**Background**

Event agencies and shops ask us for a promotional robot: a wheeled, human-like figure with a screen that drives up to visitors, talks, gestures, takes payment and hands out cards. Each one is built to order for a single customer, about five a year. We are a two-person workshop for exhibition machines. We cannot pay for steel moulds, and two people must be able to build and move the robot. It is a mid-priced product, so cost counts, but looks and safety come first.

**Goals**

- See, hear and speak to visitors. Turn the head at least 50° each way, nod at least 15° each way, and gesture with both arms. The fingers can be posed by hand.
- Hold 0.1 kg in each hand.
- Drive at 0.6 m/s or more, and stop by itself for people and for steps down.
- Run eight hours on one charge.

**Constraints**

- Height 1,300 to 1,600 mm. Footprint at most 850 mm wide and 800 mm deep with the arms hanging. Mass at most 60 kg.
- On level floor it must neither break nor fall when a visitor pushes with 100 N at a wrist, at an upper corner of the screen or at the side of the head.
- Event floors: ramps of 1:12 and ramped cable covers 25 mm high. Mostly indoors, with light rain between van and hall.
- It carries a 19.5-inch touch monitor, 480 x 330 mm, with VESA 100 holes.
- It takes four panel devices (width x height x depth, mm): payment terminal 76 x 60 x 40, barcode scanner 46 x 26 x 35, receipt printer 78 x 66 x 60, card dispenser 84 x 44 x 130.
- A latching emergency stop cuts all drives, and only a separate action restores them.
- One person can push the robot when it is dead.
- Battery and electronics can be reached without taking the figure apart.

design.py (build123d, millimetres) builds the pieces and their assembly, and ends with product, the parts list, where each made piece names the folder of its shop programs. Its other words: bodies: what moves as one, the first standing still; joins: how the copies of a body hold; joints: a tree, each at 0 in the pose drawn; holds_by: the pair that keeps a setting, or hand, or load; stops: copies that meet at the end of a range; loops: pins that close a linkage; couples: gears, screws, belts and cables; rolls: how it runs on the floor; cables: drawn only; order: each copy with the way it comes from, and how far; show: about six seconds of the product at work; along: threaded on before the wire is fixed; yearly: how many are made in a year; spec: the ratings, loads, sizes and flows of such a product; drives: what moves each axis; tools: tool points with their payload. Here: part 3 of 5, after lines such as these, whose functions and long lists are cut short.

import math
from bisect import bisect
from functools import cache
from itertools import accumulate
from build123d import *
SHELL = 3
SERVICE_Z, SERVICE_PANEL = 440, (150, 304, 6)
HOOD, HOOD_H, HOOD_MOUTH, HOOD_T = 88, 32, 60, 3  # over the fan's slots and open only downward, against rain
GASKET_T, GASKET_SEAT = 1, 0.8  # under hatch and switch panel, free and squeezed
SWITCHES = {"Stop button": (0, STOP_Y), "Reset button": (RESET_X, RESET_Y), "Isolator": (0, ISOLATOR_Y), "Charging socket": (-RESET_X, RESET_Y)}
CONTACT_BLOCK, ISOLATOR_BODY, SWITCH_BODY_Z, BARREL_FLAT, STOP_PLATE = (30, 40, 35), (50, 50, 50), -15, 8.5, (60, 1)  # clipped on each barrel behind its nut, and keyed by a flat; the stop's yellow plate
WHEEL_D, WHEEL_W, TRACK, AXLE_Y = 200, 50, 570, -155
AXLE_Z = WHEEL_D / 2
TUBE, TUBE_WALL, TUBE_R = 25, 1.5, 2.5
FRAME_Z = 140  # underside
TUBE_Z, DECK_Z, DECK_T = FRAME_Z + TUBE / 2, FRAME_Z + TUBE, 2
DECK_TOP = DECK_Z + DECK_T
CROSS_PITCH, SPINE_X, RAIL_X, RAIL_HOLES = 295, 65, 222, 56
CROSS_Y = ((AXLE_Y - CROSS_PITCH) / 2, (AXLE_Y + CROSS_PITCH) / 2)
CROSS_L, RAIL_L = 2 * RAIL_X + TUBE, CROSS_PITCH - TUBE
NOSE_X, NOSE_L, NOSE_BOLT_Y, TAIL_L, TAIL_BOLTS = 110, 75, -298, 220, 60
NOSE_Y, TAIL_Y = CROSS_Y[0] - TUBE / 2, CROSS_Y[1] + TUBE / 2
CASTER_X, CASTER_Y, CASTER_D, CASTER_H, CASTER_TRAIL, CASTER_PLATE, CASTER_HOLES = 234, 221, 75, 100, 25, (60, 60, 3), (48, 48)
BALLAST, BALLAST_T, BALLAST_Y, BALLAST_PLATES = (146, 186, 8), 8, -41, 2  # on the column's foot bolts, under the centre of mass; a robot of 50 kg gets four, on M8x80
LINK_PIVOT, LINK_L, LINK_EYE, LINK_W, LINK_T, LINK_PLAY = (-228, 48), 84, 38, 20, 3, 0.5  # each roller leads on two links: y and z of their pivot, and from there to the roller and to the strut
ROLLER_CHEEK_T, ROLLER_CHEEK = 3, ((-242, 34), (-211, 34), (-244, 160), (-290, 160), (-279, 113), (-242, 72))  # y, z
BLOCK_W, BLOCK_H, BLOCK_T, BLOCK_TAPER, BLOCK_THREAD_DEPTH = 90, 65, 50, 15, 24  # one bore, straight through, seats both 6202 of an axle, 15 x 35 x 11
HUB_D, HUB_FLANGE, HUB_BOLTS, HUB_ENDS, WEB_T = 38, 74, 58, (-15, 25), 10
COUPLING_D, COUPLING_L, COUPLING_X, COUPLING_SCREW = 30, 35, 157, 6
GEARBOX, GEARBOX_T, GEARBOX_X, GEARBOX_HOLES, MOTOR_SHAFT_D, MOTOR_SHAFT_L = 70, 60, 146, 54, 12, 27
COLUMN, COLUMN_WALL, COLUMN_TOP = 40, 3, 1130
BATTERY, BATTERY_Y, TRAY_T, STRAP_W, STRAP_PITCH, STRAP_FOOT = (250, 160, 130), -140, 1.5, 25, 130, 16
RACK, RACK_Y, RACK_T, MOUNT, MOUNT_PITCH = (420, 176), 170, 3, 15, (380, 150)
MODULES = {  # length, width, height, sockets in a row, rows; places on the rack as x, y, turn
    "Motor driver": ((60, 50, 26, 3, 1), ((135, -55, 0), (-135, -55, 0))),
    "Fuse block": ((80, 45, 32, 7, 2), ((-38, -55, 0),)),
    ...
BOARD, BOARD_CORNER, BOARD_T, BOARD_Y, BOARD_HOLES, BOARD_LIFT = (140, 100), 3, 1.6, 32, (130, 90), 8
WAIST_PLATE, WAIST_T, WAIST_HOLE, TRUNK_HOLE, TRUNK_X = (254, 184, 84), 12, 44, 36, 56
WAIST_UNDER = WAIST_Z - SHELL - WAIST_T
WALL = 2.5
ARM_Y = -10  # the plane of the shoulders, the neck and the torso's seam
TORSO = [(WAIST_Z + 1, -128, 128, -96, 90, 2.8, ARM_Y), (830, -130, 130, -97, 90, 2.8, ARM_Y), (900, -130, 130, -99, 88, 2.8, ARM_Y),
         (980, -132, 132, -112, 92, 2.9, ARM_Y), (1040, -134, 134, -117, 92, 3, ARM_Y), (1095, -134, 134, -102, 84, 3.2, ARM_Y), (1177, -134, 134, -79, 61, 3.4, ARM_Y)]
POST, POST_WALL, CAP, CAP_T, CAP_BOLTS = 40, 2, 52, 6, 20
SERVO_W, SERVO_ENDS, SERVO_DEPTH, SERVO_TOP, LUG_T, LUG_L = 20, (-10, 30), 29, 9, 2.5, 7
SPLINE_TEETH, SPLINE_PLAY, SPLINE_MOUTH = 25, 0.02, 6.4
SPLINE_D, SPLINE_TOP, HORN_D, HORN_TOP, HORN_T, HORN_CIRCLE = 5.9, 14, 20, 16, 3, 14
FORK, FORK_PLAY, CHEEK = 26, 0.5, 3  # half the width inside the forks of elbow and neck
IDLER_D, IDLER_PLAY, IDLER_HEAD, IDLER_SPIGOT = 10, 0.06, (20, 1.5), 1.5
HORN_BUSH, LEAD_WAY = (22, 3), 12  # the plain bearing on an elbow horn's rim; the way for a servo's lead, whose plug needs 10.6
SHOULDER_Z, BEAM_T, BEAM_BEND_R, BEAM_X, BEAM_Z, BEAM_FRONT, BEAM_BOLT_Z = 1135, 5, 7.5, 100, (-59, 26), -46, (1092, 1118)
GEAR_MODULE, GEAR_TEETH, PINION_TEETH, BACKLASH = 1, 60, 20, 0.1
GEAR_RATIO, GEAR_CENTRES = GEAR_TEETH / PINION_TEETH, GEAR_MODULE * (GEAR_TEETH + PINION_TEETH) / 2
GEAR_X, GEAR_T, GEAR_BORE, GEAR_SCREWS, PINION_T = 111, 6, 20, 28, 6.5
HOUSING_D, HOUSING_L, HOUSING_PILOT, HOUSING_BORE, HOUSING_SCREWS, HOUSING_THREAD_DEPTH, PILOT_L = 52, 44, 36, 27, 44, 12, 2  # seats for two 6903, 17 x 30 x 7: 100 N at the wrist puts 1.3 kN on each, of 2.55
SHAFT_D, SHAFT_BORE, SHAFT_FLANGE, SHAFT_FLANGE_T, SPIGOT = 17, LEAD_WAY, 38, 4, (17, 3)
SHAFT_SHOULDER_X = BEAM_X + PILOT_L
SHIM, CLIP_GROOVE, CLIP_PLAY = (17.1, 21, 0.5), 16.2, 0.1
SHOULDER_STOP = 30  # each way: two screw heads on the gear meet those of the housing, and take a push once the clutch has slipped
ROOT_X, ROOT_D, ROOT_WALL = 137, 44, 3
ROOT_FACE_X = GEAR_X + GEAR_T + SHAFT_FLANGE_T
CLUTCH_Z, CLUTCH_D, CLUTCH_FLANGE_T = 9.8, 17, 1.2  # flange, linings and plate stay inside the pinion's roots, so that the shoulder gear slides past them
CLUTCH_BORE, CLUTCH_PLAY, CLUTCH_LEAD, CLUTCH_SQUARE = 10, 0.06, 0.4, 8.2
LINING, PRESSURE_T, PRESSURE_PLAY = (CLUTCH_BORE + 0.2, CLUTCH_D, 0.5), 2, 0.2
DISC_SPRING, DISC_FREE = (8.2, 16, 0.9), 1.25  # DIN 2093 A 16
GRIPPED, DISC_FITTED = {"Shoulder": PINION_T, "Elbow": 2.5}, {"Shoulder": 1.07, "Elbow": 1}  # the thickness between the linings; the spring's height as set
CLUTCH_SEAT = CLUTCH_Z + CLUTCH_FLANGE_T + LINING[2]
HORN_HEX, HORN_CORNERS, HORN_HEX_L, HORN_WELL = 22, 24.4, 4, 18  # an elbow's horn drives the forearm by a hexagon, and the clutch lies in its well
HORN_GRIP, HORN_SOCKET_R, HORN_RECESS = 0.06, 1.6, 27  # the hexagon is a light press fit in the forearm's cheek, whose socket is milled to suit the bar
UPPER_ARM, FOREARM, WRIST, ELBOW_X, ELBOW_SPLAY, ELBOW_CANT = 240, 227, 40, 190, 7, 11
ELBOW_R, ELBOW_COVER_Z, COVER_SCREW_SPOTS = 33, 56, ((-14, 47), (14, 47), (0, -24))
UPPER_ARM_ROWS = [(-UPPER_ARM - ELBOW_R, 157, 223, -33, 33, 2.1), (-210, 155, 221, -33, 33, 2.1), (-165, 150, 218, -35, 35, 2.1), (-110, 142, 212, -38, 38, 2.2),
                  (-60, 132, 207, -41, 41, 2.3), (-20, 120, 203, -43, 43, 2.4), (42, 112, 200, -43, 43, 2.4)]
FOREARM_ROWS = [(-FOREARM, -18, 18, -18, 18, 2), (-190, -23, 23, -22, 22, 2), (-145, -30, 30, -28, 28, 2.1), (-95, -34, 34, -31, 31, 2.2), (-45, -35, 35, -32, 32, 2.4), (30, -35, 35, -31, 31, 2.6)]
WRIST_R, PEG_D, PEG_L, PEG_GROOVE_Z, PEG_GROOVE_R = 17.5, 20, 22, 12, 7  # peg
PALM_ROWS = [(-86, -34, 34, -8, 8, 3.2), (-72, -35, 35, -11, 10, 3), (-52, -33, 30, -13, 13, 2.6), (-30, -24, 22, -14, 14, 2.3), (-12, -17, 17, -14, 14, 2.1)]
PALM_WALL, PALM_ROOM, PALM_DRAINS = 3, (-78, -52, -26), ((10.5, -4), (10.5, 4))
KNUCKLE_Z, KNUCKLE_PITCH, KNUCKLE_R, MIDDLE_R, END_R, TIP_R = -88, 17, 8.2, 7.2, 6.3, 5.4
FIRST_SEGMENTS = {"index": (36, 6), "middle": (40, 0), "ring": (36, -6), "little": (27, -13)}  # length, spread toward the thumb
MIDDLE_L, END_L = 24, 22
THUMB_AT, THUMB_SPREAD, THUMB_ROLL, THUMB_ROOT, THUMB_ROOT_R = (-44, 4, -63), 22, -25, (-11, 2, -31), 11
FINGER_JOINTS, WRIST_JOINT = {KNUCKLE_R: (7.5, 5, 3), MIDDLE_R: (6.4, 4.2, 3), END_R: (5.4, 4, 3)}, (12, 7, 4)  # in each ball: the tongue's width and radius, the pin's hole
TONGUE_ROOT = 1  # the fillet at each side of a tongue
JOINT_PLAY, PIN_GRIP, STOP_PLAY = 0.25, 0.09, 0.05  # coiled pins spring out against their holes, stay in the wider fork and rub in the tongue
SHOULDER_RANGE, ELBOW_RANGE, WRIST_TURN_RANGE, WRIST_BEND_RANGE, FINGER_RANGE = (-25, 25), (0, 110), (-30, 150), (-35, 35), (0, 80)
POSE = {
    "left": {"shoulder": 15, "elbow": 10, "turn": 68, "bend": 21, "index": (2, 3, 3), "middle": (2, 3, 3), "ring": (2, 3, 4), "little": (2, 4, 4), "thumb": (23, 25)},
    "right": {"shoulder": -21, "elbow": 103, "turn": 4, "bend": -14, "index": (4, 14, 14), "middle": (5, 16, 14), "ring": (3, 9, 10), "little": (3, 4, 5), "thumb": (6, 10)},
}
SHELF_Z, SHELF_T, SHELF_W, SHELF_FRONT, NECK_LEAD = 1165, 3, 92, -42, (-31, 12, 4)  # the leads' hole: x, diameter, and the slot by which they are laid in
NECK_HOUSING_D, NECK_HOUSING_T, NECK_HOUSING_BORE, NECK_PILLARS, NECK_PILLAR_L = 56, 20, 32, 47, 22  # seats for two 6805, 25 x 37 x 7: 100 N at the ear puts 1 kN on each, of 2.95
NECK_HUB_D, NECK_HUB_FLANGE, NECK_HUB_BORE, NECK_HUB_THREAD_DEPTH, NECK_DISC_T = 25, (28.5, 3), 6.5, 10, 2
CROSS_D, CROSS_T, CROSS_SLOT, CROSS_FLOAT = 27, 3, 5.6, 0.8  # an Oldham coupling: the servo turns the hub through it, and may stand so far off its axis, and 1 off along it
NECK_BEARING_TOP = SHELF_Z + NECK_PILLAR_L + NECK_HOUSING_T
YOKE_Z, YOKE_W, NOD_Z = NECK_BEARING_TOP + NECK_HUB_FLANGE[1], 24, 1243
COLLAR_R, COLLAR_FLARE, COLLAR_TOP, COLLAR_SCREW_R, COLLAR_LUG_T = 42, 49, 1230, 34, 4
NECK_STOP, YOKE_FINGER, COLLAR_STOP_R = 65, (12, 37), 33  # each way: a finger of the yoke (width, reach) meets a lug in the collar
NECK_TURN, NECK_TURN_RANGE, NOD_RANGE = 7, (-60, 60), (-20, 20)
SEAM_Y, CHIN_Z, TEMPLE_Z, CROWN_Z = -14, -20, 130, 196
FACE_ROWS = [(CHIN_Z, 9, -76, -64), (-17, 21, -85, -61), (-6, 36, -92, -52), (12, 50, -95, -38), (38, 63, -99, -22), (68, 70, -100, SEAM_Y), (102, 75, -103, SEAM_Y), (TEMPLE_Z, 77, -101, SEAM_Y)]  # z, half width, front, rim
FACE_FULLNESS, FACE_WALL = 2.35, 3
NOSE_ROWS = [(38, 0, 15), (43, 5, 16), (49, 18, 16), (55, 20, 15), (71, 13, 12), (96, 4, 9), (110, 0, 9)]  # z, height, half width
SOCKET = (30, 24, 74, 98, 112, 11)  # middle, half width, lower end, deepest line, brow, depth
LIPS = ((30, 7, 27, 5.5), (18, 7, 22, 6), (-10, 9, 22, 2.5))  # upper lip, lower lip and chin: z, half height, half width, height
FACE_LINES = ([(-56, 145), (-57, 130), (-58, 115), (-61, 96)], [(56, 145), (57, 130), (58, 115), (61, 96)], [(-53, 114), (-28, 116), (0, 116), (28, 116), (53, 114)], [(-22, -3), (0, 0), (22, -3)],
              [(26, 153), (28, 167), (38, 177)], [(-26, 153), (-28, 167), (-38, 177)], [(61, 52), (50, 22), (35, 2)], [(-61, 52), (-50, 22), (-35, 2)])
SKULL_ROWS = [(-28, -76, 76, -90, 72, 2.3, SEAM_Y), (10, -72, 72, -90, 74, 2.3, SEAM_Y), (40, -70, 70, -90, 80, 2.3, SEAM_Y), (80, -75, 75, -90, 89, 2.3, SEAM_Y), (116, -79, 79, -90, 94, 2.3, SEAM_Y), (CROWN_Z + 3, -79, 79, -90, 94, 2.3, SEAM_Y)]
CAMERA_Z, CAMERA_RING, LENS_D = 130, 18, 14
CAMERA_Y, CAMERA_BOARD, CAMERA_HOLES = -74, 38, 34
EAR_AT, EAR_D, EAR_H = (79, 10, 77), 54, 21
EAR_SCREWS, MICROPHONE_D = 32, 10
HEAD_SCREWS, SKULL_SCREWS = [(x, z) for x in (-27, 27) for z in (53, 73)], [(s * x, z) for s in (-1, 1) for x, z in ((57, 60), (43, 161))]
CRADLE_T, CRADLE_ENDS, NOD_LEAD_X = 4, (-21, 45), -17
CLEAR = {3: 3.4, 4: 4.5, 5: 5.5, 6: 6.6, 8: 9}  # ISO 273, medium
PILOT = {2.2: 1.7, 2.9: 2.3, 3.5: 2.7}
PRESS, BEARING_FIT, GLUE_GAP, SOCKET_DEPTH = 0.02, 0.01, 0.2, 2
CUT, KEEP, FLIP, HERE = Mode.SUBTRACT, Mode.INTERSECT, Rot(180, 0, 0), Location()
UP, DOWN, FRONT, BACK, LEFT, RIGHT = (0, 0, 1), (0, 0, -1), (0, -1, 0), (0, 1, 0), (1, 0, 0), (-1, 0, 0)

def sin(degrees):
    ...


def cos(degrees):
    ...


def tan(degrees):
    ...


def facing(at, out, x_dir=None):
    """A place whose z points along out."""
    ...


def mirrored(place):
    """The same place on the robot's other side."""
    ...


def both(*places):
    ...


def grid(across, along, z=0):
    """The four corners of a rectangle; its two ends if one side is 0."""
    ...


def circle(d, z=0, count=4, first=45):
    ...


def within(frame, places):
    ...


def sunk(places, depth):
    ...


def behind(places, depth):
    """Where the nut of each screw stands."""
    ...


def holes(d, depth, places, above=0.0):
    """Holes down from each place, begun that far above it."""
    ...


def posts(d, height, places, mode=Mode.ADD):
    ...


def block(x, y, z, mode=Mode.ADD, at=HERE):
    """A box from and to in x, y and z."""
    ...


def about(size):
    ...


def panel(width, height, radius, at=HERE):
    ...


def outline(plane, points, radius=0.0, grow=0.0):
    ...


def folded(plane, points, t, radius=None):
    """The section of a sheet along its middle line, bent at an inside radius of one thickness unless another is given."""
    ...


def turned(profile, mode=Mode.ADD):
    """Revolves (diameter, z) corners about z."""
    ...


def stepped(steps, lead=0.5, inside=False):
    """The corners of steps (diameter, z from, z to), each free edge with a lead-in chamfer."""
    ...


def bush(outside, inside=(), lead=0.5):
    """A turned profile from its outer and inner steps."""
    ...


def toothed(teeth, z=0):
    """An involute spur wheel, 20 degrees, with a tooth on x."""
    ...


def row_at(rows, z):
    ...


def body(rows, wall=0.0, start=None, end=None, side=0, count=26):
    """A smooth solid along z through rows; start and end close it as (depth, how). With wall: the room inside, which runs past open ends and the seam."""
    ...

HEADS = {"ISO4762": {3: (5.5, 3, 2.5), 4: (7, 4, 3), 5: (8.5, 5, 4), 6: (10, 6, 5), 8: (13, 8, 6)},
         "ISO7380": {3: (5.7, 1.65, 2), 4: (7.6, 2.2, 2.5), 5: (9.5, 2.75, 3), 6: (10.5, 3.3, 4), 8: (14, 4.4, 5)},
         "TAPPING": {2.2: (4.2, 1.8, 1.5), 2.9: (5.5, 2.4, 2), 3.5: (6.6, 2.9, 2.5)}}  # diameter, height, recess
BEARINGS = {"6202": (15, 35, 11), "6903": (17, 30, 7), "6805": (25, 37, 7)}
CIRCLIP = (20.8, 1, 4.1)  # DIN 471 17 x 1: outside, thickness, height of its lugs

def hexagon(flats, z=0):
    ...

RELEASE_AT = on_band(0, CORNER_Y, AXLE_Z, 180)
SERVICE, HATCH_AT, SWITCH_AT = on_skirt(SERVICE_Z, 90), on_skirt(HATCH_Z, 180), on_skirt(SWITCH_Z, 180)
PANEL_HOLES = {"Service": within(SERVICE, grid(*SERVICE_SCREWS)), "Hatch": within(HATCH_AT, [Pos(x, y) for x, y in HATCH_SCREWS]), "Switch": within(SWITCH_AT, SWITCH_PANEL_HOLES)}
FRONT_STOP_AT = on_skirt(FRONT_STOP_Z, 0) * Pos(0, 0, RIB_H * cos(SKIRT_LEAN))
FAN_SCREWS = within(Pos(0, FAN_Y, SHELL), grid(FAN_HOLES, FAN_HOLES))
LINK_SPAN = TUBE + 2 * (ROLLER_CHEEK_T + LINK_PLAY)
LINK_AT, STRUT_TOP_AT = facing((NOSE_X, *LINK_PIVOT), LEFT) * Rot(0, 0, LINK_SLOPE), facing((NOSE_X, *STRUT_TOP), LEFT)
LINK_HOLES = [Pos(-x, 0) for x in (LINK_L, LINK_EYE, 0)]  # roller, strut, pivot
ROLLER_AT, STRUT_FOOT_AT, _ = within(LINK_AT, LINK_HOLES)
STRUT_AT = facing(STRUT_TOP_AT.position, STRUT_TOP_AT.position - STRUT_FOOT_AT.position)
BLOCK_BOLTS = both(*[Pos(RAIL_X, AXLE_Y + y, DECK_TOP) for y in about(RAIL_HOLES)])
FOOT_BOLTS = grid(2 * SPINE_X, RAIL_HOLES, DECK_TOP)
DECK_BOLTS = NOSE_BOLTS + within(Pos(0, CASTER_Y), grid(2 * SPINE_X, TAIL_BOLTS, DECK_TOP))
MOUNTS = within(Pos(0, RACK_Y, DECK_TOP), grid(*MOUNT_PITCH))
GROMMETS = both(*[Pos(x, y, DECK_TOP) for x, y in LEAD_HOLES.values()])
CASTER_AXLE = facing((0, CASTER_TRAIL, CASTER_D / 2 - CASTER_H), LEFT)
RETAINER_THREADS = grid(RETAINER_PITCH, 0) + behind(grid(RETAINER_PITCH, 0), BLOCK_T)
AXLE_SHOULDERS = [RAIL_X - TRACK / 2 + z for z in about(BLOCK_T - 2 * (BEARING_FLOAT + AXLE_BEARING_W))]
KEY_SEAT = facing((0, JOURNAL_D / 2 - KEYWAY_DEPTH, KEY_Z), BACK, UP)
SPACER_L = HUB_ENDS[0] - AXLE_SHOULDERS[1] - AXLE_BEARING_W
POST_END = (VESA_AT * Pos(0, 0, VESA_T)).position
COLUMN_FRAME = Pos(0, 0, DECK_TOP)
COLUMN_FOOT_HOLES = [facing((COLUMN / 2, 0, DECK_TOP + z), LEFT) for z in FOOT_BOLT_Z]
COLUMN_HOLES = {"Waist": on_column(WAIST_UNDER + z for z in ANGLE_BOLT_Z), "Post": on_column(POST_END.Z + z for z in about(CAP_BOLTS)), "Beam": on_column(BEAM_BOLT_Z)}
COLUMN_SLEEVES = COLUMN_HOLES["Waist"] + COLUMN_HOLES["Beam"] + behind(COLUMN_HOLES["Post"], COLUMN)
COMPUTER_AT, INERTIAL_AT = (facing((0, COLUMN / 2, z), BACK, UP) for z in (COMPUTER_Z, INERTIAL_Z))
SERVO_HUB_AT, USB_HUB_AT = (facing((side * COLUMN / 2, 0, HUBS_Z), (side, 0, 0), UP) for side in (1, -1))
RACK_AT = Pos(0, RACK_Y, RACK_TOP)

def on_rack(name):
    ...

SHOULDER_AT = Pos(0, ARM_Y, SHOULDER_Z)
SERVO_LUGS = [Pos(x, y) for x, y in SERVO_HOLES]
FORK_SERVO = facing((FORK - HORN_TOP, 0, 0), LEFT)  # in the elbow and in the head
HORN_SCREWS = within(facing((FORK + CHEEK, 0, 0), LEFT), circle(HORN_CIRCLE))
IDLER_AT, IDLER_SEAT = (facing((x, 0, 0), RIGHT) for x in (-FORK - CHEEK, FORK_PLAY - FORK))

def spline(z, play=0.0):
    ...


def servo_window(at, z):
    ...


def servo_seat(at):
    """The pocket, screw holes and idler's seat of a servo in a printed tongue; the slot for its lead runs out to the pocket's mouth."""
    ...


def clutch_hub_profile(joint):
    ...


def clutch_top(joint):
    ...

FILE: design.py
def make_clutch_hub(joint):
    """The servo's centre screw holds it down on the spline's end; its square turns the pressure plate."""
    with BuildPart() as part:
        turned([(CLEAR[3], CLUTCH_Z), *clutch_hub_profile(joint), (CLEAR[3], clutch_top(joint))])
        with BuildSketch(Plane.XY.offset(CLUTCH_SEAT + GRIPPED[joint])):
            Circle(CLUTCH_D / 2)
            Rectangle(CLUTCH_SQUARE, CLUTCH_SQUARE, mode=CUT)
        extrude(amount=PRESSURE_T, mode=CUT)
        extrude(spline(CLUTCH_Z, SPLINE_PLAY), amount=SPLINE_TOP - CLUTCH_Z, mode=CUT)  # 25T servo spline
        turned([(0, CLUTCH_Z), (SPLINE_MOUTH, CLUTCH_Z), (0, CLUTCH_Z + SPLINE_MOUTH / 2)], CUT)
    return part.part


def make_pressure_plate():
    """It slides on the hub's square, and keeps the slip from spring and nut."""
    with BuildSketch() as hole:
        Circle((CLUTCH_BORE + PRESSURE_PLAY) / 2)
        Rectangle(CLUTCH_SQUARE + PRESSURE_PLAY, CLUTCH_SQUARE + PRESSURE_PLAY, mode=KEEP)
    with BuildPart() as part:
        posts(CLUTCH_D, PRESSURE_T, [HERE])
        extrude(hole.sketch, amount=PRESSURE_T, mode=CUT)
    return part.part


def make_disc_spring(height):
    bore, outside, t = DISC_SPRING
    with BuildPart() as part:
        turned([(bore, height - t), (outside, 0), (outside, t), (bore, height)])
    return part.part


HORN_FLOOR, HORN_END = CLUTCH_SEAT + GRIPPED["Elbow"], HORN_TOP + HORN_HEX_L
HORN_STEPS = ([(HORN_D, CLUTCH_SEAT, HORN_TOP), (HORN_CORNERS, HORN_TOP, HORN_END)], [(CLUTCH_BORE, CLUTCH_SEAT, HORN_FLOOR), (HORN_WELL, HORN_FLOOR, HORN_END)])


def make_elbow_horn():
    """Its rim runs in the cover's bush, and its floor lies between the linings."""
    with BuildPart() as part:
        turned(bush(*HORN_STEPS, CLUTCH_LEAD))
        extrude(hexagon(HORN_HEX), amount=HORN_END, mode=KEEP)
    return part.part


def horn_socket(at, grow=0.0):
    with BuildSketch(Plane(at)) as sketch:
        RegularPolygon((HORN_HEX - HORN_GRIP) / 2 + grow, 6, major_radius=False)
        fillet(sketch.vertices(), HORN_SOCKET_R + grow)
    return sketch.sketch


# ======================================================================== shoulders
def across(x, z=0):
    """A place on the shoulder's axis, or below it, with z outward."""
    return facing((x, 0, z), LEFT)


SHOULDER_SERVO = facing((BEAM_X, 0, -GEAR_CENTRES), LEFT, UP)
HEADS_MEET = 2 * math.degrees(math.asin((HEADS["ISO4762"][4][0] + HEADS["ISO4762"][5][0]) / 2 / HOUSING_SCREWS))
HOUSING_THREADS = [p for way in (1, -1) for p in circle(HOUSING_SCREWS, count=2, first=90 + way * (SHOULDER_STOP + HEADS_MEET))]
GEAR_STOPS = behind(circle(HOUSING_SCREWS, count=2, first=90), 0)


def make_shoulder_beam():
    """Its web lies behind the neck plate's leg, so that its bends clear the housings."""
    x, y = BEAM_X + BEAM_T / 2, COLUMN / 2 - ARM_Y + SHELF_T + BEAM_T / 2
    with BuildPart() as part:
        extrude(folded(Plane.XY.offset(BEAM_Z[0]), [(-x, BEAM_FRONT), (-x, y), (x, y), (x, BEAM_FRONT)], BEAM_T, BEAM_BEND_R), amount=BEAM_Z[1] - BEAM_Z[0], dir=UP)
        holes(CLEAR[6], BEAM_T, within(SHOULDER_AT.inverse(), sunk(COLUMN_HOLES["Beam"], -BEAM_T - SHELF_T)))
        for cheek, servo in zip(both(across(BEAM_X + BEAM_T)), both(SHOULDER_SERVO)):
            holes(HOUSING_PILOT, BEAM_T, [cheek])
            holes(CLEAR[4], BEAM_T, within(cheek, HOUSING_THREADS))
            servo_window(servo, (0, BEAM_T))
            posts(3, BEAM_T, within(servo, SERVO_LUGS), CUT)
    return part.part


_, SHOULDER_SEAT, SHOULDER_BEARING_W = BEARINGS["6903"]
HOUSING_BACK = PILOT_L - HOUSING_L
HOUSING_STEPS = ([(HOUSING_D, HOUSING_BACK, 0), (HOUSING_PILOT - 0.1, 0, PILOT_L)],
                 [(SHOULDER_SEAT - BEARING_FIT, HOUSING_BACK, HOUSING_BACK + SHOULDER_BEARING_W), (HOUSING_BORE, HOUSING_BACK + SHOULDER_BEARING_W, PILOT_L - SHOULDER_BEARING_W), (SHOULDER_SEAT - BEARING_FIT, PILOT_L - SHOULDER_BEARING_W, PILOT_L)])


def make_shoulder_housing():
    with BuildPart() as part:
        turned(bush(*HOUSING_STEPS))
        holes(4, HOUSING_THREAD_DEPTH, HOUSING_THREADS)
    return part.part


SHAFT_CLIP_X = SHAFT_SHOULDER_X - HOUSING_L - SHIM[2]
SHAFT_GROOVE = (SHAFT_CLIP_X - CIRCLIP[1] - CLIP_PLAY - GEAR_X, SHAFT_CLIP_X - GEAR_X)
SHAFT_ENDS = (SHAFT_GROOVE[0] - 2.4, GEAR_T + SHAFT_FLANGE_T + SPIGOT[1])
SHAFT_STEPS = [(SHAFT_D - PRESS, SHAFT_ENDS[0], SHAFT_SHOULDER_X - GEAR_X), (GEAR_BORE - 0.04, SHAFT_SHOULDER_X - GEAR_X, GEAR_T), (SHAFT_FLANGE, GEAR_T, GEAR_T + SHAFT_FLANGE_T),
               (SPIGOT[0], GEAR_T + SHAFT_FLANGE_T, SHAFT_ENDS[1])]


def make_shoulder_shaft():
    """From the gear's inner face. It slides in its bearings by hand: with its clip off, the arm draws out with shaft and gear. The elbow's lead runs through it, plug first."""
    with BuildPart() as part:
        turned(bush(SHAFT_STEPS, [(SHAFT_BORE, *SHAFT_ENDS)]))
        a, b = SHAFT_GROOVE  # DIN 471
        turned([(CLIP_GROOVE, a), (SHAFT_D + 1, a), (SHAFT_D + 1, b), (CLIP_GROOVE, b)], CUT)
        holes(CLEAR[4], SHAFT_FLANGE_T, circle(GEAR_SCREWS, GEAR_T + SHAFT_FLANGE_T))
    return part.part


def make_shoulder_gear():
    with BuildPart() as part:
        extrude(toothed(GEAR_TEETH), amount=GEAR_T)
        turned([(0, 0), *stepped([(GEAR_BORE, 0, GEAR_T)], inside=True), (0, GEAR_T)], CUT)
        holes(CLEAR[4], GEAR_T, circle(GEAR_SCREWS, GEAR_T))
        holes(5, GEAR_T, GEAR_STOPS)
    return part.part


def make_pinion():
    with BuildPart() as part:
        extrude(toothed(PINION_TEETH), amount=PINION_T)
        posts(CLUTCH_BORE, PINION_T, [HERE], CUT)
    return part.part


# ======================================================================== arms: the left one, from the shoulder's axis
ELBOW = Pos(ELBOW_X, 0, -UPPER_ARM) * Rot(0, -ELBOW_SPLAY, 0) * Rot(0, 0, -ELBOW_CANT)
LUG_X = FORK - HORN_TOP - LUG_T
COVER_SCREWS = [facing((LUG_X + 6, y, z), LEFT) for y, z in COVER_SCREW_SPOTS]
HORN_BUSH_AT = across(FORK - FORK_PLAY)


@cache
def upper_arm_skin():
    with BuildPart() as part:
        add(body(UPPER_ARM_ROWS, start=(ELBOW_R, "dome"), end=(UPPER_ARM_ROWS[-1][0], "dome"), count=34))
        split(bisect_by=Plane.YZ.offset(ROOT_X))
        for x in ((FORK - FORK_PLAY, 60), (-60, FORK_PLAY - FORK)):
            block(x, about(100), (-50, 38), CUT, ELBOW)
    return part.part


@cache
def make_upper_arm():
    rows = [tuple(row_at(UPPER_ARM_ROWS, ELBOW_COVER_Z + 4 - UPPER_ARM)), tuple(row_at(UPPER_ARM_ROWS, -145)), *UPPER_ARM_ROWS[3:]]
    with BuildPart() as strut:  # carries the root across to the outer wall
        posts(ROOT_D, 80, [across(ROOT_X)])
        posts(ROOT_D - 2 * ROOT_WALL, 80, [across(ROOT_X)], CUT)
        holes(20, ROOT_D, [Pos(ROOT_X + 30, 0, 0)])
    with BuildPart() as room:
        add(body(rows, WALL, start=(12, "flat"), end=(rows[-1][0], "dome")))
        split(bisect_by=Plane.YZ.offset(ROOT_X + WALL))
        add(strut.part, mode=CUT)
    with BuildPart() as part:
        add(upper_arm_skin())
        add(room.part, mode=CUT)
        root = across(ROOT_FACE_X)
        posts(ROOT_D, ROOT_X - ROOT_FACE_X + 1, [root])
        posts(SPIGOT[0] + 0.3, SPIGOT[1] + 0.5, [root], CUT)
        posts(LEAD_WAY, 25, [root], CUT)
        posts(5, 12, within(root, circle(GEAR_SCREWS)), CUT)
        block((LUG_X, 60), about(100), (-50, ELBOW_COVER_Z), CUT, ELBOW)
        servo_seat(ELBOW)
        posts(LEAD_WAY, 42, [ELBOW * Pos(-12, 0, SERVO_ENDS[1])], CUT)
        holes(PILOT[2.9], 15, within(ELBOW, COVER_SCREWS))
    return part.part


@cache
def make_elbow_cover():
    with BuildPart() as part:
        add(upper_arm_skin().moved(ELBOW.inverse()))
        block((LUG_X, 60), about(100), (-50, ELBOW_COVER_Z - 0.3), KEEP)
        servo_window(FORK_SERVO, (-LUG_T, SERVO_TOP + 1))
        block(about(SERVO_W + 0.6), (SERVO_ENDS[0] - LUG_L - 0.5, SERVO_ENDS[1] + LUG_L + 0.5), (-LUG_T, 3), CUT, FORK_SERVO)
        posts(HORN_D + 0.5, 30, [FORK_SERVO * Pos(0, 0, 5)], CUT)
        holes(*HORN_BUSH, [HORN_BUSH_AT])  # the horn's rim runs in a bush here, which keeps side loads off the servo's shaft
        holes(CLEAR[3], 6, COVER_SCREWS)
        posts(6.5, 30, COVER_SCREWS, CUT)
    return part.part


WRIST_SCREW = facing((0, PEG_GROOVE_R + 12, PEG_GROOVE_Z - FOREARM), BACK)


@cache
def make_forearm():
    """From the elbow's axis."""
    throat, over = ELBOW_R + 1.5, ELBOW_RANGE[1] - 90
    rows = [tuple(row_at(FOREARM_ROWS, z)) for z in (PEG_L + 6 - FOREARM, -170, -145, -95, -54)]
    with BuildPart() as part:
        add(body(FOREARM_ROWS, end=(FOREARM_ROWS[-1][0], "dome")))
        add(body(rows, WALL, start=(8, "flat"), end=(10, "flat"), count=20), mode=CUT)
        posts(2 * throat, 2 * FORK, [across(-FORK)], CUT)
        extrude(outline(Plane.YZ, [(throat * sin(over), -throat * cos(over)), (20, -22), (45, -22), (45, 45), (-45, 45), (-45, -throat / cos(over) - 45 * tan(over))]), amount=FORK, both=True, mode=CUT)
        posts(HORN_RECESS, 10, [across(FORK + HORN_HEX_L)], CUT)
        posts(IDLER_HEAD[0] + 2, 10, [IDLER_AT], CUT)
        extrude(horn_socket(across(FORK)), amount=HORN_HEX_L, mode=CUT)
        extrude(horn_socket(across(FORK + HORN_HEX_L), CLUTCH_LEAD), amount=-CLUTCH_LEAD, taper=45, mode=CUT)
        holes(IDLER_D, CHEEK, [IDLER_AT])
        posts(PEG_D + 0.4, PEG_L + 1, [Pos(0, 0, -FOREARM)], CUT)
        posts(8, FOREARM, [Pos(0, 0, -FOREARM)], CUT)
        holes(4.3, 12, [WRIST_SCREW])
        holes(5, 6, [WRIST_SCREW], 4)
    return part.part


def knuckle_slot(at, joint, ball, angles):
    """A slot whose two ends stop the tongue, with a chamfer for the tongue's root, and the hole of its pin."""
    width, radius, pin = joint
    r, reach, half = radius + STOP_PLAY, 3.5 * radius, width / 2 + JOINT_PLAY
    point = lambda a, along, aside: (along * sin(a) + aside * cos(a), aside * sin(a) - along * cos(a))
    low, high = angles
    corners = [point(low, 0, -r), point(low, reach, -r), point((low + high) / 2, 1.5 * reach, 0), point(high, reach, r), point(high, 0, r)]
    rim = 2 * math.sqrt(ball ** 2 - half ** 2)
    side = [(0, half), (rim - 4 * TONGUE_ROOT, half), (rim - TONGUE_ROOT, half + 2 * TONGUE_ROOT), (4 * reach, half + 2 * TONGUE_ROOT)]
    with BuildPart(mode=Mode.PRIVATE) as slot:
        turned([*side, *[(d, -z) for d, z in side[::-1]]])
        extrude(outline(Plane.XY, corners), amount=width, both=True, mode=KEEP)
    add(slot.part.moved(at * across(0)), mode=CUT)
    posts(2 * (radius + JOINT_PLAY), 2 * half, [at * across(-half)], CUT)
    posts(pin, 5.2 * radius, [at * across(-2.6 * radius)], CUT)


def knuckle_tongue(at, joint, ball, length):
    """Dishes a piece round its parent's ball and gives it the tongue, filleted at its root and tight on its pin."""
    width, radius, pin = joint
    dish, x = ball + JOINT_PLAY, width / 2 + TONGUE_ROOT
    root = Vector(math.sqrt((dish - TONGUE_ROOT) ** 2 - x ** 2), x)
    with BuildPart(mode=Mode.PRIVATE) as tongue:
        with BuildSketch(Plane.XZ):
            with BuildLine():
                arc = TangentArc((root.X, width / 2), root.normalized() * (dish + 0.05), tangent=(1, 0))
                Polyline(arc @ 0, (0, width / 2), (0, 0))
                Polyline(arc @ 1, (length, (arc @ 1).Y), (length, 0))
                mirror(about=Plane.XZ)
            make_face()
        revolve(axis=Axis.Z)
        block(about(2 * radius), (-length, 0), about(2 * width), KEEP)
    with Locations(at * Rot(90, 0, 0)):
        Sphere(dish, mode=CUT)
    add(tongue.part.moved(at * across(0)))
    posts(2 * radius, width, [at * across(-width / 2)])
    posts(pin, width, [at * across(-width / 2)], CUT)


def ball_end(top, top_r, centre, r):
    """A shaft along -z that ends in a ball of radius r."""
    neck = min(0.91 * r, top_r)
    with BuildSketch(Plane.XZ) as sketch:
        with BuildLine():
            Polyline((0, -centre - r), (0, -top), (top_r, -top), (neck, math.sqrt(r * r - neck * neck) - centre))
            ThreePointArc((neck, math.sqrt(r * r - neck * neck) - centre), (r * cos(45), -centre - r * sin(45)), (0, -centre - r))
        make_face()
    with BuildPart() as part:
        revolve(sketch.sketch, Axis.Z)
    return part.part


def make_wrist():
    """From the seam on the forearm."""
    with BuildPart() as groove:
        turned([(2 * PEG_GROOVE_R, PEG_GROOVE_Z - 2.2), (PEG_D + 2, PEG_GROOVE_Z - 2.2), (PEG_D + 2, PEG_GROOVE_Z + 2.2), (2 * PEG_GROOVE_R, PEG_GROOVE_Z + 2.2)])
        block((-2 - STOP_PLAY, PEG_D), about(2 * PEG_D), (0, PEG_L), KEEP, Rot(0, 0, 90 - sum(WRIST_TURN_RANGE) / 2))
    with BuildPart() as part:
        with BuildSketch(Plane.XZ):
            with BuildLine():
                Polyline((0, -WRIST - WRIST_R), (0, PEG_L), (PEG_D / 2 - 1, PEG_L), (PEG_D / 2, PEG_L - 1), (PEG_D / 2, -0.3), (WRIST_R - 0.3, -0.3), (WRIST_R + 0.3, -1), (WRIST_R, -WRIST))
                ThreePointArc((WRIST_R, -WRIST), (WRIST_R * cos(45), -WRIST - WRIST_R * sin(45)), (0, -WRIST - WRIST_R))
            make_face()
        revolve(axis=Axis.Z)
        add(groove.part, mode=CUT)
        knuckle_slot(Pos(0, 0, -WRIST), WRIST_JOINT, WRIST_R, WRIST_BEND_RANGE)
    return part.part


KNUCKLES = {name: Pos((k - 1.5) * KNUCKLE_PITCH, 0, KNUCKLE_Z) for k, name in enumerate(FIRST_SEGMENTS)}
THUMB = Pos(THUMB_AT) * Rot(0, THUMB_SPREAD, 0) * Rot(0, 0, THUMB_ROLL)


@cache
def make_palm():
    """From the wrist's pin; the thumb lies toward -x, and the fingers close toward +y."""
    reach = Vector(THUMB_ROOT) - Vector(THUMB_AT)
    with BuildPart() as hollow:  # room for the closed thumb
        posts(2 * MIDDLE_R - 0.4, MIDDLE_L, behind([THUMB * Rot(FINGER_RANGE[1], 0, 0)], 0.8 * MIDDLE_R))
        with Locations(THUMB * Rot(0, 90, 0)):
            Sphere(MIDDLE_R + 0.1, mode=CUT)
    with BuildPart() as part:
        add(body(PALM_ROWS, count=12))
        add(body([tuple(row_at(PALM_ROWS, z)) for z in PALM_ROOM], PALM_WALL, start=(PALM_WALL + 2, "flat"), end=(PALM_WALL + 2, "flat"), count=16), mode=CUT)
        holes(4, 36, [Pos(x, y) for x, y in PALM_DRAINS])  # the powder runs out under the wrist's ball
        block(about(80), (KNUCKLE_R - 1.1, 20), (KNUCKLE_Z, KNUCKLE_Z + KNUCKLE_R - 0.4), CUT)
        add(ball_end(0, THUMB_ROOT_R - 1, reach.length, MIDDLE_R).moved(facing(THUMB_ROOT, reach, reach.cross(Vector(BACK)))))
        add(hollow.part, mode=CUT)
        with Locations(*KNUCKLES.values()):
            Sphere(KNUCKLE_R)
        for knuckle, ball in (*[(knuckle, KNUCKLE_R) for knuckle in KNUCKLES.values()], (THUMB, MIDDLE_R)):
            knuckle_slot(knuckle, FINGER_JOINTS[ball], ball, FINGER_RANGE)
        knuckle_tongue(HERE, WRIST_JOINT, WRIST_R, WRIST_R + 6)
    return part.part


def segment_end(length, spread=0):
    return Rot(0, spread, 0) * Pos(0, 0, -length)


@cache
def make_segment(length, parent_r, ball_r, spread=0, tip=False):
    """A finger's segment, from its own pin."""
    start = 0.86 * parent_r
    with BuildPart() as part:
        add(ball_end(2, parent_r - 0.55, length - ball_r * tip, ball_r).moved(Rot(0, spread, 0)))
        split(bisect_by=Plane.XY.offset(-start), keep=Keep.BOTTOM)
        knuckle_tongue(HERE, FINGER_JOINTS[parent_r], parent_r, parent_r + 2)
        if not tip:
            knuckle_slot(segment_end(length, spread), FINGER_JOINTS[ball_r], ball_r, FINGER_RANGE)
    return part.part


def make_first_segment(finger, hand=1):
    length, spread = FIRST_SEGMENTS[finger]
    return make_segment(length, KNUCKLE_R, MIDDLE_R, hand * spread)


# ======================================================================== neck
SHELF = Pos(0, ARM_Y, SHELF_Z)
TURN_SERVO = Rot(0, 0, -90)
COLLAR_SCREWS = circle(2 * COLLAR_SCREW_R, count=2, first=135)
NOD_HEIGHT = NOD_Z - YOKE_Z


def make_neck_plate():
    y = COLUMN / 2 - ARM_Y + SHELF_T / 2
    with BuildPart() as part:
        extrude(folded(Plane.YZ, [(SHELF_FRONT, SHELF_T / 2), (y, SHELF_T / 2), (y, BEAM_BOLT_Z[0] - 14 - SHELF_Z)], SHELF_T), amount=SHELF_W / 2, both=True)
        holes(CLEAR[6], SHELF_T, within(SHELF.inverse(), sunk(COLUMN_HOLES["Beam"], -SHELF_T)))
        servo_window(TURN_SERVO, (0, SHELF_T))
        posts(3, SHELF_T, within(TURN_SERVO, SERVO_LUGS) + COLLAR_SCREWS, CUT)
        posts(4.2, SHELF_T, circle(NECK_PILLARS), CUT)
        posts(NECK_LEAD[1], SHELF_T, [Pos(NECK_LEAD[0], 0)], CUT)
        block((-SHELF_W / 2, NECK_LEAD[0]), about(NECK_LEAD[2]), (0, SHELF_T), CUT)
    return part.part


_, NECK_SEAT, NECK_BEARING_W = BEARINGS["6805"]
NECK_HOUSING_STEPS = ([(NECK_HOUSING_D, -NECK_HOUSING_T, 0)],
                      [(NECK_SEAT - BEARING_FIT, -NECK_HOUSING_T, NECK_BEARING_W - NECK_HOUSING_T), (NECK_HOUSING_BORE, NECK_BEARING_W - NECK_HOUSING_T, -NECK_BEARING_W), (NECK_SEAT - BEARING_FIT, -NECK_BEARING_W, 0)])
NECK_HUB_L = NECK_HOUSING_T + NECK_HUB_FLANGE[1]
NECK_HUB_STEPS = [(NECK_HUB_D - PRESS, -NECK_HUB_L, -NECK_HUB_FLANGE[1]), (NECK_HUB_FLANGE[0], -NECK_HUB_FLANGE[1], 0)]
HORN_PINS, HUB_PINS = (circle(HORN_CIRCLE, count=2, first=first) for first in (45, 135))  # screw heads, which slide in the coupling's slots
NECK_DISC_Z = SHELF_Z + NECK_PILLAR_L - NECK_DISC_T


def make_neck_housing():
    with BuildPart() as part:
        turned(bush(*NECK_HOUSING_STEPS))
        holes(CLEAR[3], NECK_HOUSING_T, circle(NECK_PILLARS))
    return part.part


def make_neck_hub():
    with BuildPart() as part:
        turned(bush(NECK_HUB_STEPS))
        holes(3, NECK_HUB_THREAD_DEPTH, circle(HORN_CIRCLE) + behind(HUB_PINS, NECK_HUB_L))
        holes(NECK_HUB_BORE, NECK_HUB_L, [HERE])
    return part.part


def make_neck_disc():
    """It holds the hub in the lower bearing."""
    with BuildPart() as part:
        posts(NECK_HUB_FLANGE[0], NECK_DISC_T, [HERE])
        posts(CLEAR[3], NECK_DISC_T, HUB_PINS, CUT)
        posts(NECK_HUB_BORE, NECK_DISC_T, [HERE], CUT)
    return part.part


def make_neck_coupling():
    with BuildPart() as part:
        with BuildSketch():
            Circle(CROSS_D / 2)
            with PolarLocations(HORN_CIRCLE / 2, 4, 45):
                SlotCenterToCenter(2 * CROSS_FLOAT, CROSS_SLOT, mode=CUT)
        extrude(amount=CROSS_T)
    return part.part


def make_neck_yoke():
    x, nod = FORK + CHEEK / 2, Pos(0, 0, NOD_HEIGHT)
    with BuildPart() as part:
        extrude(folded(Plane.XZ, [(-x, NOD_HEIGHT), (-x, CHEEK / 2), (x, CHEEK / 2), (x, NOD_HEIGHT)], CHEEK), amount=YOKE_W / 2, both=True)
        posts(YOKE_W, CHEEK, both(nod * across(FORK)))
        extrude(panel(YOKE_FINGER[0], 2 * YOKE_FINGER[1], 1), amount=CHEEK)
        holes(CLEAR[3], CHEEK, circle(HORN_CIRCLE, CHEEK) + within(nod, HORN_SCREWS))
        holes(IDLER_D, CHEEK, [nod * IDLER_AT])
    return part.part


def make_collar():
    """From the top of the neck plate."""
    foot = SHELF_Z + SHELF_T
    flare, top, d = TORSO[-1][0] + 0.5 - foot, COLLAR_TOP - foot, 2 * COLLAR_R
    low, high = YOKE_Z - 8 - foot, YOKE_Z + CHEEK + 2 - foot
    with BuildPart() as stop:
        turned([(2 * COLLAR_STOP_R, low + 6), (d - WALL, low), (d - WALL, high), (2 * COLLAR_STOP_R, high)])
        for way in (1, -1):
            block((YOKE_FINGER[0] / 2, d), about(d), (low, high), KEEP, Rot(0, 0, way * NECK_STOP))
    with BuildPart() as part:
        with BuildSketch(Plane.XZ):
            with BuildLine():
                Polyline((COLLAR_FLARE, flare + 1.5), (COLLAR_FLARE, flare), (d / 2, flare), (d / 2, 0), (d / 2 - WALL, 0), (d / 2 - WALL, top), (d / 2, top), (d / 2, flare + 22))
                TangentArc((d / 2, flare + 22), (COLLAR_FLARE, flare + 1.5), tangent=(0, -1))
            make_face()
        revolve(axis=Axis.Z)
        add(stop.part)
        for lug in COLLAR_SCREWS:
            block((COLLAR_SCREW_R - 4.5, COLLAR_R - 1), about(9), (0, COLLAR_LUG_T), at=Rot(0, 0, math.degrees(math.atan2(lug.position.Y, lug.position.X))))
        posts(CLEAR[3], COLLAR_LUG_T, COLLAR_SCREWS, CUT)
    return part.part

# ======================================================================== head, from the nod axis
on_seam = lambda spots, y=SEAM_Y: [facing((x, y, z), BACK) for x, z in spots]
CAMERA_AT = facing((0, CAMERA_Y, CAMERA_Z), BACK)
RING_AT = facing((0, FACE_ROWS[-1][2] + 1, CAMERA_Z), FRONT)
EAR_PLACE = facing(EAR_AT, LEFT)


def make_head_cradle():
    with BuildPart() as part:
        extrude(panel(-2 * SEAM_Y, CRADLE_ENDS[1] - CRADLE_ENDS[0], 6, across(FORK_PLAY - FORK, sum(CRADLE_ENDS) / 2)), amount=LUG_X + FORK - FORK_PLAY)
        block(about(70), (SEAM_Y, SEAM_Y + CRADLE_T), (CRADLE_ENDS[1] - 6, HEAD_SCREWS[1][1] + 7))
        extrude(outline(Plane.YZ.offset(-10), [(SEAM_Y + 1, CRADLE_ENDS[1] - 1), (8, CRADLE_ENDS[1] - 1), (SEAM_Y + 1, HEAD_SCREWS[1][1])]), amount=CRADLE_T, dir=LEFT)
        servo_seat(HERE)
        posts(LEAD_WAY, 22, [Pos(NOD_LEAD_X, 0, SERVO_ENDS[1])], CUT)
        posts(CLEAR[4], CRADLE_T, on_seam(HEAD_SCREWS), CUT)
    return part.part


def hump(u):
    """1 at 0, easing to 0 at -1 and 1."""
    return (1 - u * u) ** 2 if abs(u) < 1 else 0


def eye_socket(x, z):
    middle, half, low, deepest, brow, depth = SOCKET
    return depth * hump(((abs(x) - middle) / (half + 5)) ** 2) * hump((z - deepest) / (brow - deepest if z > deepest else deepest - low))


def relief(x, z):
    """How far nose, lips and chin stand out of the face, and the eye sockets lie in it."""
    out = sum(high * hump(x / half) ** 0.6 * hump((z - at) / tall) for at, tall, half, high in LIPS) - eye_socket(x, z)
    if NOSE_ROWS[0][0] < z < NOSE_ROWS[-1][0]:
        _, high, half = row_at(NOSE_ROWS, z)
        out += high * hump(abs(x / (half + 4)) ** 1.5)
    return out


def face_row(z, wall=0.0):
    """Half width, front and rim at a height, on the skin or a wall inside it."""
    if z > TEMPLE_Z:
        _, half, front, rim = FACE_ROWS[-1]
        part = math.sqrt(1 - ((z - TEMPLE_Z) / (CROWN_Z - wall - TEMPLE_Z)) ** 2)
        return (half - wall) * part, rim + (front + wall - rim) * part, rim
    (_, half, front, rim), above = row_at(FACE_ROWS, z), row_at(FACE_ROWS, min(z + 1, TEMPLE_Z))
    return half - wall * math.hypot(1, above[1] - half), front + wall * math.hypot(1, above[2] - front), rim


def on_face(x, z, wall=0.0):
    half, front, rim = face_row(z, wall)
    y = rim + (front - rim) * max(1 - abs(x / half) ** FACE_FULLNESS, 0) ** (1 / FACE_FULLNESS)
    return Vector(x, y + (eye_socket(x, z) if wall else -relief(x, z)), z)


def face_body(wall):
    """The skin, or the room inside it; both run on past the rim."""
    step, count, past = (6, 12, 30) if wall else (3, 22, 18)
    heights = [*range(CHIN_Z + 4 * bool(wall), TEMPLE_Z, step), *(TEMPLE_Z + (CROWN_Z - wall - TEMPLE_Z) * sin(a) for a in range(2, 85, step + 1))]
    shares = [sin(90 * u * (0.45 + 0.55 * u * u)) for u in (k / count for k in range(-count, count + 1))]
    sections = []
    for z in heights:
        points = [on_face(share * face_row(z, wall)[0], z, wall) for share in shares]
        points = [points[0] + Vector(0, past, 0), *points, points[-1] + Vector(0, past, 0)]
        sections.append(Wire([Edge.make_spline(points, parameters=list(range(len(points)))), Edge.make_line(points[-1], points[0])]))
    return Solid.make_loft(sections)


def behind_face():
    """All that lies behind the jaw line and the seam."""
    jaw = [(rim, z) for z, _, _, rim in FACE_ROWS[1:-2]]
    with BuildSketch(Plane.YZ) as sketch:
        with BuildLine():
            Spline((FACE_ROWS[0][3] - 2, CHIN_Z - 3), *jaw, tangents=((1, 1.2), (0, 1)))
            Polyline(jaw[-1], (SEAM_Y, CROWN_Z + 5), (40, CROWN_Z + 5), (40, CHIN_Z - 3), (FACE_ROWS[0][3] - 2, CHIN_Z - 3))
        make_face()
    return sketch.sketch


def face_line(spots):
    """A fine groove along the skin."""
    with BuildLine() as guide:
        Spline(*spots)
    path = Edge.make_spline([on_face(*tuple(guide.line @ (k / 16))[:2]) for k in range(17)])
    return Solid.sweep(Face(Wire.make_circle(0.8, Plane(path @ 0, z_dir=path % 0))), Wire(path))


def make_face_shell():
    camera_posts = within(CAMERA_AT, grid(CAMERA_HOLES, CAMERA_HOLES))
    with BuildPart() as room:
        add(face_body(FACE_WALL))
        holes(10, 100, on_seam(HEAD_SCREWS + SKULL_SCREWS), 40)
        holes(5.5, 40, camera_posts)
    with BuildPart() as part:
        add(face_body(0))
        add(room.part, mode=CUT)
        extrude(behind_face(), amount=100, both=True, mode=CUT)
        for line in FACE_LINES:
            add(face_line(line), mode=CUT)
        posts(9.6, 12, behind(on_seam(HEAD_SCREWS), 0))
        holes(5, 8, on_seam(HEAD_SCREWS))
        holes(PILOT[3.5], 12, on_seam(SKULL_SCREWS), 1)
        holes(PILOT[2.2], 7, camera_posts)
        posts(CAMERA_RING + 0.4, 5, [RING_AT], CUT)
        holes(LENS_D + 2.4, 8, [RING_AT])
    return part.part


def make_camera_ring():
    with BuildPart() as part:
        turned([(LENS_D + 0.3, -3), (LENS_D + 2, -3), (LENS_D + 2, 0), (CAMERA_RING, 0), (CAMERA_RING, 6), (CAMERA_RING - 1.4, 7), (LENS_D + 0.3, 7)])
    return part.part


def make_camera():
    reach = RING_AT.position.Y - 5 - CAMERA_Y
    with BuildPart() as part:
        extrude(panel(CAMERA_BOARD, CAMERA_BOARD, 1), amount=BOARD_T)
        turned([(0, 0), (LENS_D, 0), (LENS_D, reach), (9, reach), (7, reach + 1.5), (0, reach + 0.5)])  # M12 lens
        block(about(12), (-16, -10), (BOARD_T, 6))  # USB
        block(about(8), (10, 15), (BOARD_T, 6))  # microphone
        holes(2.4, BOARD_T, grid(CAMERA_HOLES, CAMERA_HOLES, BOARD_T))
    return part.part


def make_skull():
    dome = (CROWN_Z - TEMPLE_Z + 3, "dome")
    with BuildPart() as room:
        add(body(SKULL_ROWS, WALL, end=dome, side=1))
        posts(EAR_D - 10, 25, behind([EAR_PLACE], WALL))
        posts(11, 110, on_seam(SKULL_SCREWS, SEAM_Y - 2), CUT)
    with BuildPart() as part:
        add(body(SKULL_ROWS, end=dome, side=1))
        posts(EAR_D - 5, 25, behind([EAR_PLACE], 0))
        add(room.part, mode=CUT)
        posts(4, 110, on_seam(SKULL_SCREWS), CUT)
        posts(7.4, 110, on_seam(SKULL_SCREWS, SEAM_Y + CRADLE_T), CUT)
        holes(CLEAR[3], WALL, within(EAR_PLACE, grid(EAR_SCREWS, 0)))
        holes(6, WALL, [EAR_PLACE])
    return part.part


def make_ear():
    with BuildPart() as part:
        with BuildSketch(Plane.XZ):
            Ellipse(EAR_D / 2, EAR_H)
            Rectangle(EAR_D, EAR_H + 1, align=(Align.MIN, Align.MIN), mode=KEEP)
        revolve(axis=Axis.Z)
        posts(6, EAR_D / 2 + 5, [facing((0, 0, 4), BACK)])
        posts(MICROPHONE_D + GLUE_GAP, 8, [HERE], CUT)
        posts(1.8, EAR_H, [HERE, *circle(6.4, count=6)], CUT)
        posts(2.2, 6, [p * Pos(0, 0, EAR_H * math.sqrt(1 - (d / EAR_D) ** 2) - 2) for d, n in ((20, 10), (33, 14)) for p in circle(d, count=n)], CUT)
        posts(PILOT[2.9], 9, grid(EAR_SCREWS, 0), CUT)
    return part.part


def make_microphone():
    with BuildPart() as part:
        turned(bush([(MICROPHONE_D, 0, 8)]))
    return part.part


# ======================================================================== where each copy stands
SIDES = ("left", "right")
FINGERS = (*FIRST_SEGMENTS, "thumb")


def arm_frames(side):
    pose, f = POSE[side], {}
    f["upper arm"] = SHOULDER_AT * Rot(-pose["shoulder"], 0, 0)
    f["pinion"] = SHOULDER_AT * Pos(0, 0, -GEAR_CENTRES) * Rot(GEAR_RATIO * pose["shoulder"] + 180 / PINION_TEETH, 0, 0)
    f["elbow"] = f["upper arm"] * ELBOW
    f["forearm"] = f["elbow"] * Rot(-pose["elbow"], 0, 0)
    f["wrist"] = f["forearm"] * Pos(0, 0, -FOREARM) * Rot(0, 0, pose["turn"])
    f["hand"] = f["wrist"] * Pos(0, 0, -WRIST) * Rot(pose["bend"], 0, 0)
    for finger in FINGERS:
        frame = f["hand"] * KNUCKLES.get(finger, THUMB)
        ends = ([segment_end(*FIRST_SEGMENTS[finger])] if finger in KNUCKLES else []) + [segment_end(MIDDLE_L), HERE]
        for k, (angle, end) in enumerate(zip(pose[finger], ends), 1):
            f[f"{finger} {k}"] = frame * Rot(angle, 0, 0)
            frame = f[f"{finger} {k}"] * end
    return f


ARMS = {side: arm_frames(side) for side in SIDES}


def on_arm(side, link, *places):
    return [(p if side == "left" else mirrored(p)) for p in within(ARMS[side][link], places or [HERE])]


def on_arms(link, *places):
    return [p for side in SIDES for p in on_arm(side, link, *places)]


def on_axles(*places):
    return both(*within(facing((TRACK / 2, AXLE_Y, AXLE_Z), LEFT), places))


def on_wheels(*places):
    """On what turns with the axle, whose keyway and flat look down."""
    return on_axles(*within(Rot(0, 0, 180), places))


def on_shoulders(*places):
    return both(*within(SHOULDER_AT, places))


CLUTCH_AT = {"Shoulder": ("pinion", across(BEAM_X)), "Elbow": ("forearm", FORK_SERVO)}  # the link that it turns with until it slips, and its servo's place there


def on_clutches(heights):
    """The left arm's places, then the right's; heights gives them for a joint's clutch."""
    return [p for side in SIDES for joint, (link, at) in CLUTCH_AT.items() for p in on_arm(side, link, *[at * Pos(0, 0, z) for z in heights(joint)])]


def pressure_z(joint):
    return CLUTCH_SEAT + GRIPPED[joint] + LINING[2]


MIDDLE_LINKS = [f"{finger} {len(POSE['left'][finger]) - 1}" for finger in FINGERS]
END_LINKS = [f"{finger} {len(POSE['left'][finger])}" for finger in FINGERS]
on_fingers = lambda links, place=HERE: [p for side in SIDES for link in links for p in on_arm(side, link, place)]
FINGER_PIN_L, KNUCKLE_PIN_L, WRIST_PIN_L = 12, 32, 32
CASTERS = both(Pos(CASTER_X, CASTER_Y, CASTER_H))
on_rollers = lambda *places: [Pos(x - NOSE_X, 0) * p for x in (NOSE_X, -NOSE_X) for p in places]
LINK_PINS = within(LINK_AT, LINK_HOLES)
CASTER_BOLTS = [c * p * FLIP for c in CASTERS for p in grid(*CASTER_HOLES, -CASTER_PLATE[2])]
GEARBOX_AT, COUPLING_AT = Pos(0, 0, GEARBOX_X - TRACK / 2), Pos(0, 0, COUPLING_X - TRACK / 2)
BLOCK_AT = Pos(0, 0, RAIL_X + BLOCK_T / 2 - TRACK / 2)
AXLE_BEARINGS = on_axles(Pos(0, 0, AXLE_SHOULDERS[0]) * FLIP, Pos(0, 0, AXLE_SHOULDERS[1]))
POST_AT = facing((0, -COLUMN / 2 - CAP_T, POST_END.Z), FRONT)
NECK = Pos(0, ARM_Y, 0) * Rot(0, 0, NECK_TURN)
YOKE, HEAD = NECK * Pos(0, 0, YOKE_Z), NECK * Pos(0, 0, NOD_Z)
ANGLES = [Pos(0, 0, WAIST_UNDER) * Rot(0, 0, turn) for turn in (0, 180)]
SHOULDER_BEARINGS = on_shoulders(across(SHAFT_SHOULDER_X - SHOULDER_BEARING_W), across(SHAFT_SHOULDER_X - HOUSING_L))
NECK_BEARINGS = [Pos(0, ARM_Y, NECK_BEARING_TOP - z) for z in (NECK_BEARING_W, NECK_HOUSING_T)]
HATCH_ON, SWITCHES_ON = sunk([HATCH_AT, SWITCH_AT], -GASKET_SEAT)
SWITCH_PLACES = {name: SWITCHES_ON * Pos(x, y, SHELL + STOP_PLATE[1] * (name == "Stop button")) for name, (x, y) in SWITCHES.items()}
SWITCH_BODIES = {"Stop contacts": (SWITCH_PLACES["Stop button"], CONTACT_BLOCK), "Reset contacts": (SWITCH_PLACES["Reset button"], CONTACT_BLOCK),
                 "Isolator body": (SWITCH_PLACES["Isolator"], ISOLATOR_BODY), "Freewheel contacts": (RELEASE_AT, CONTACT_BLOCK)}
FRONT_STOP = FRONT_STOP_AT * Pos(0, 0, STOP_PLATE[1])
FAN_BOLTS = sunk(within(HATCH_ON, FAN_SCREWS), -HOOD_T)
on_idlers = lambda z: [p * Pos(0, 0, z) for p in (*on_arms("elbow", IDLER_SEAT), HEAD * IDLER_SEAT)]
STRAPS = within(Pos(0, BATTERY_Y, DECK_TOP + TRAY_T), grid(0, STRAP_PITCH))
PANEL_SCREWS = {name: sunk(places, -(SERVICE_PANEL[2] if name == "Service" else GASKET_SEAT + SHELL)) for name, places in PANEL_HOLES.items()}

PLACES = {
    "Cross tube": [facing((-CROSS_L / 2, y, TUBE_Z), LEFT) for y in CROSS_Y],
    "Rail": [facing((s * x, CROSS_Y[0] + TUBE / 2, TUBE_Z), BACK, RIGHT) if x == SPINE_X else facing((s * x, CROSS_Y[1] - TUBE / 2, TUBE_Z), FRONT) for s in (1, -1) for x in (SPINE_X, RAIL_X)],
    "Nose tube": [facing((x, NOSE_Y, TUBE_Z), FRONT) for x in (NOSE_X, -NOSE_X)], "Tail tube": [facing((x, TAIL_Y, TUBE_Z), BACK, RIGHT) for x in (SPINE_X, -SPINE_X)],
    "Roller cheek": on_rollers(*[facing((NOSE_X + x, 0, 0), LEFT) for x in (TUBE / 2, -TUBE / 2 - ROLLER_CHEEK_T)]), "Roller link": on_rollers(*[LINK_AT * Pos(0, 0, z) for z in (LINK_SPAN / 2, -LINK_SPAN / 2 - LINK_T)]),
    "Tip roller": on_rollers(ROLLER_AT), "Link sleeve": on_rollers(*sunk(LINK_PINS, LINK_SPAN / 2)),
    "Roller strut": on_rollers(STRUT_AT), "Roller strut rod": on_rollers(STRUT_AT), "Strut sleeve": on_rollers(*sunk([STRUT_TOP_AT], TUBE / 2)),
    "Caster seat": [Pos(0, CASTER_Y, CASTER_H)], "Ballast plate": [Pos(0, BALLAST_Y, FRAME_Z - (k + 1) * BALLAST_T) for k in range(BALLAST_PLATES)],
    "Deck": [HERE], "Grommet": GROMMETS,
    "Rail sleeve": behind(BLOCK_BOLTS + FOOT_BOLTS, DECK_T), "Nose sleeve": behind(DECK_BOLTS, DECK_T), "Foot sleeve": behind(COLUMN_FOOT_HOLES, 0), "Column sleeve": behind(COLUMN_SLEEVES, 0),
    "Caster plate": CASTERS, "Caster fork": CASTERS, "Caster wheel": [caster * CASTER_AXLE for caster in CASTERS],
    "Axle": on_wheels(HERE), "Axle key": on_wheels(KEY_SEAT), "Wheel hub": on_wheels(HERE), "Wheel rim": on_wheels(HERE), "Tyre": on_wheels(HERE),
    "Axle spacer": on_wheels(Pos(0, 0, HUB_ENDS[0] - SPACER_L)), "Axle washer": on_wheels(Pos(0, 0, HUB_ENDS[1])),
    "Bearing block": on_axles(BLOCK_AT), "Bearing washer": on_axles(*within(BLOCK_AT, RETAINER_THREADS)),
    "Axle bearing inner ring": AXLE_BEARINGS, "Axle bearing outer ring": AXLE_BEARINGS,
    "Jaw coupling": on_wheels(COUPLING_AT), "Gearmotor": on_axles(GEARBOX_AT * Rot(0, 0, -90)), "Gearmotor shaft": on_wheels(GEARBOX_AT),
    "Motor bracket": [Pos(0, AXLE_Y) * Rot(0, 0, turn) * Pos(GEARBOX_X, 0, AXLE_Z) for turn in (0, 180)],
    "Column": [COLUMN_FRAME], "Column foot": [COLUMN_FRAME * Rot(0, 0, turn) for turn in (0, 180)],
    "Battery tray": [Pos(0, BATTERY_Y, DECK_TOP)], "Tray liner": [Pos(0, BATTERY_Y, DECK_TOP) * Rot(0, 0, turn) for turn in (0, 180)], "Battery": [Pos(0, BATTERY_Y, DECK_TOP + TRAY_T)],
    "Battery strap": STRAPS, "Strap liner": STRAPS,
    "Rubber mount": MOUNTS, "Electronics tray": [RACK_AT],
    **{name: within(RACK_AT, on_rack(name)) for name in MODULES},
    "Controller board": [RACK_AT * Pos(0, BOARD_Y, BOARD_LIFT - RACK_T)],
    "Computer": [COMPUTER_AT], "Inertial unit": [INERTIAL_AT], "Servo hub": [SERVO_HUB_AT], "USB hub": [USB_HUB_AT],
    "Waist angle": ANGLES, "Waist plate": [Pos(0, 0, WAIST_UNDER)], "Trunk grommet": grid(2 * TRUNK_X, 0, WAIST_UNDER + WAIST_T),
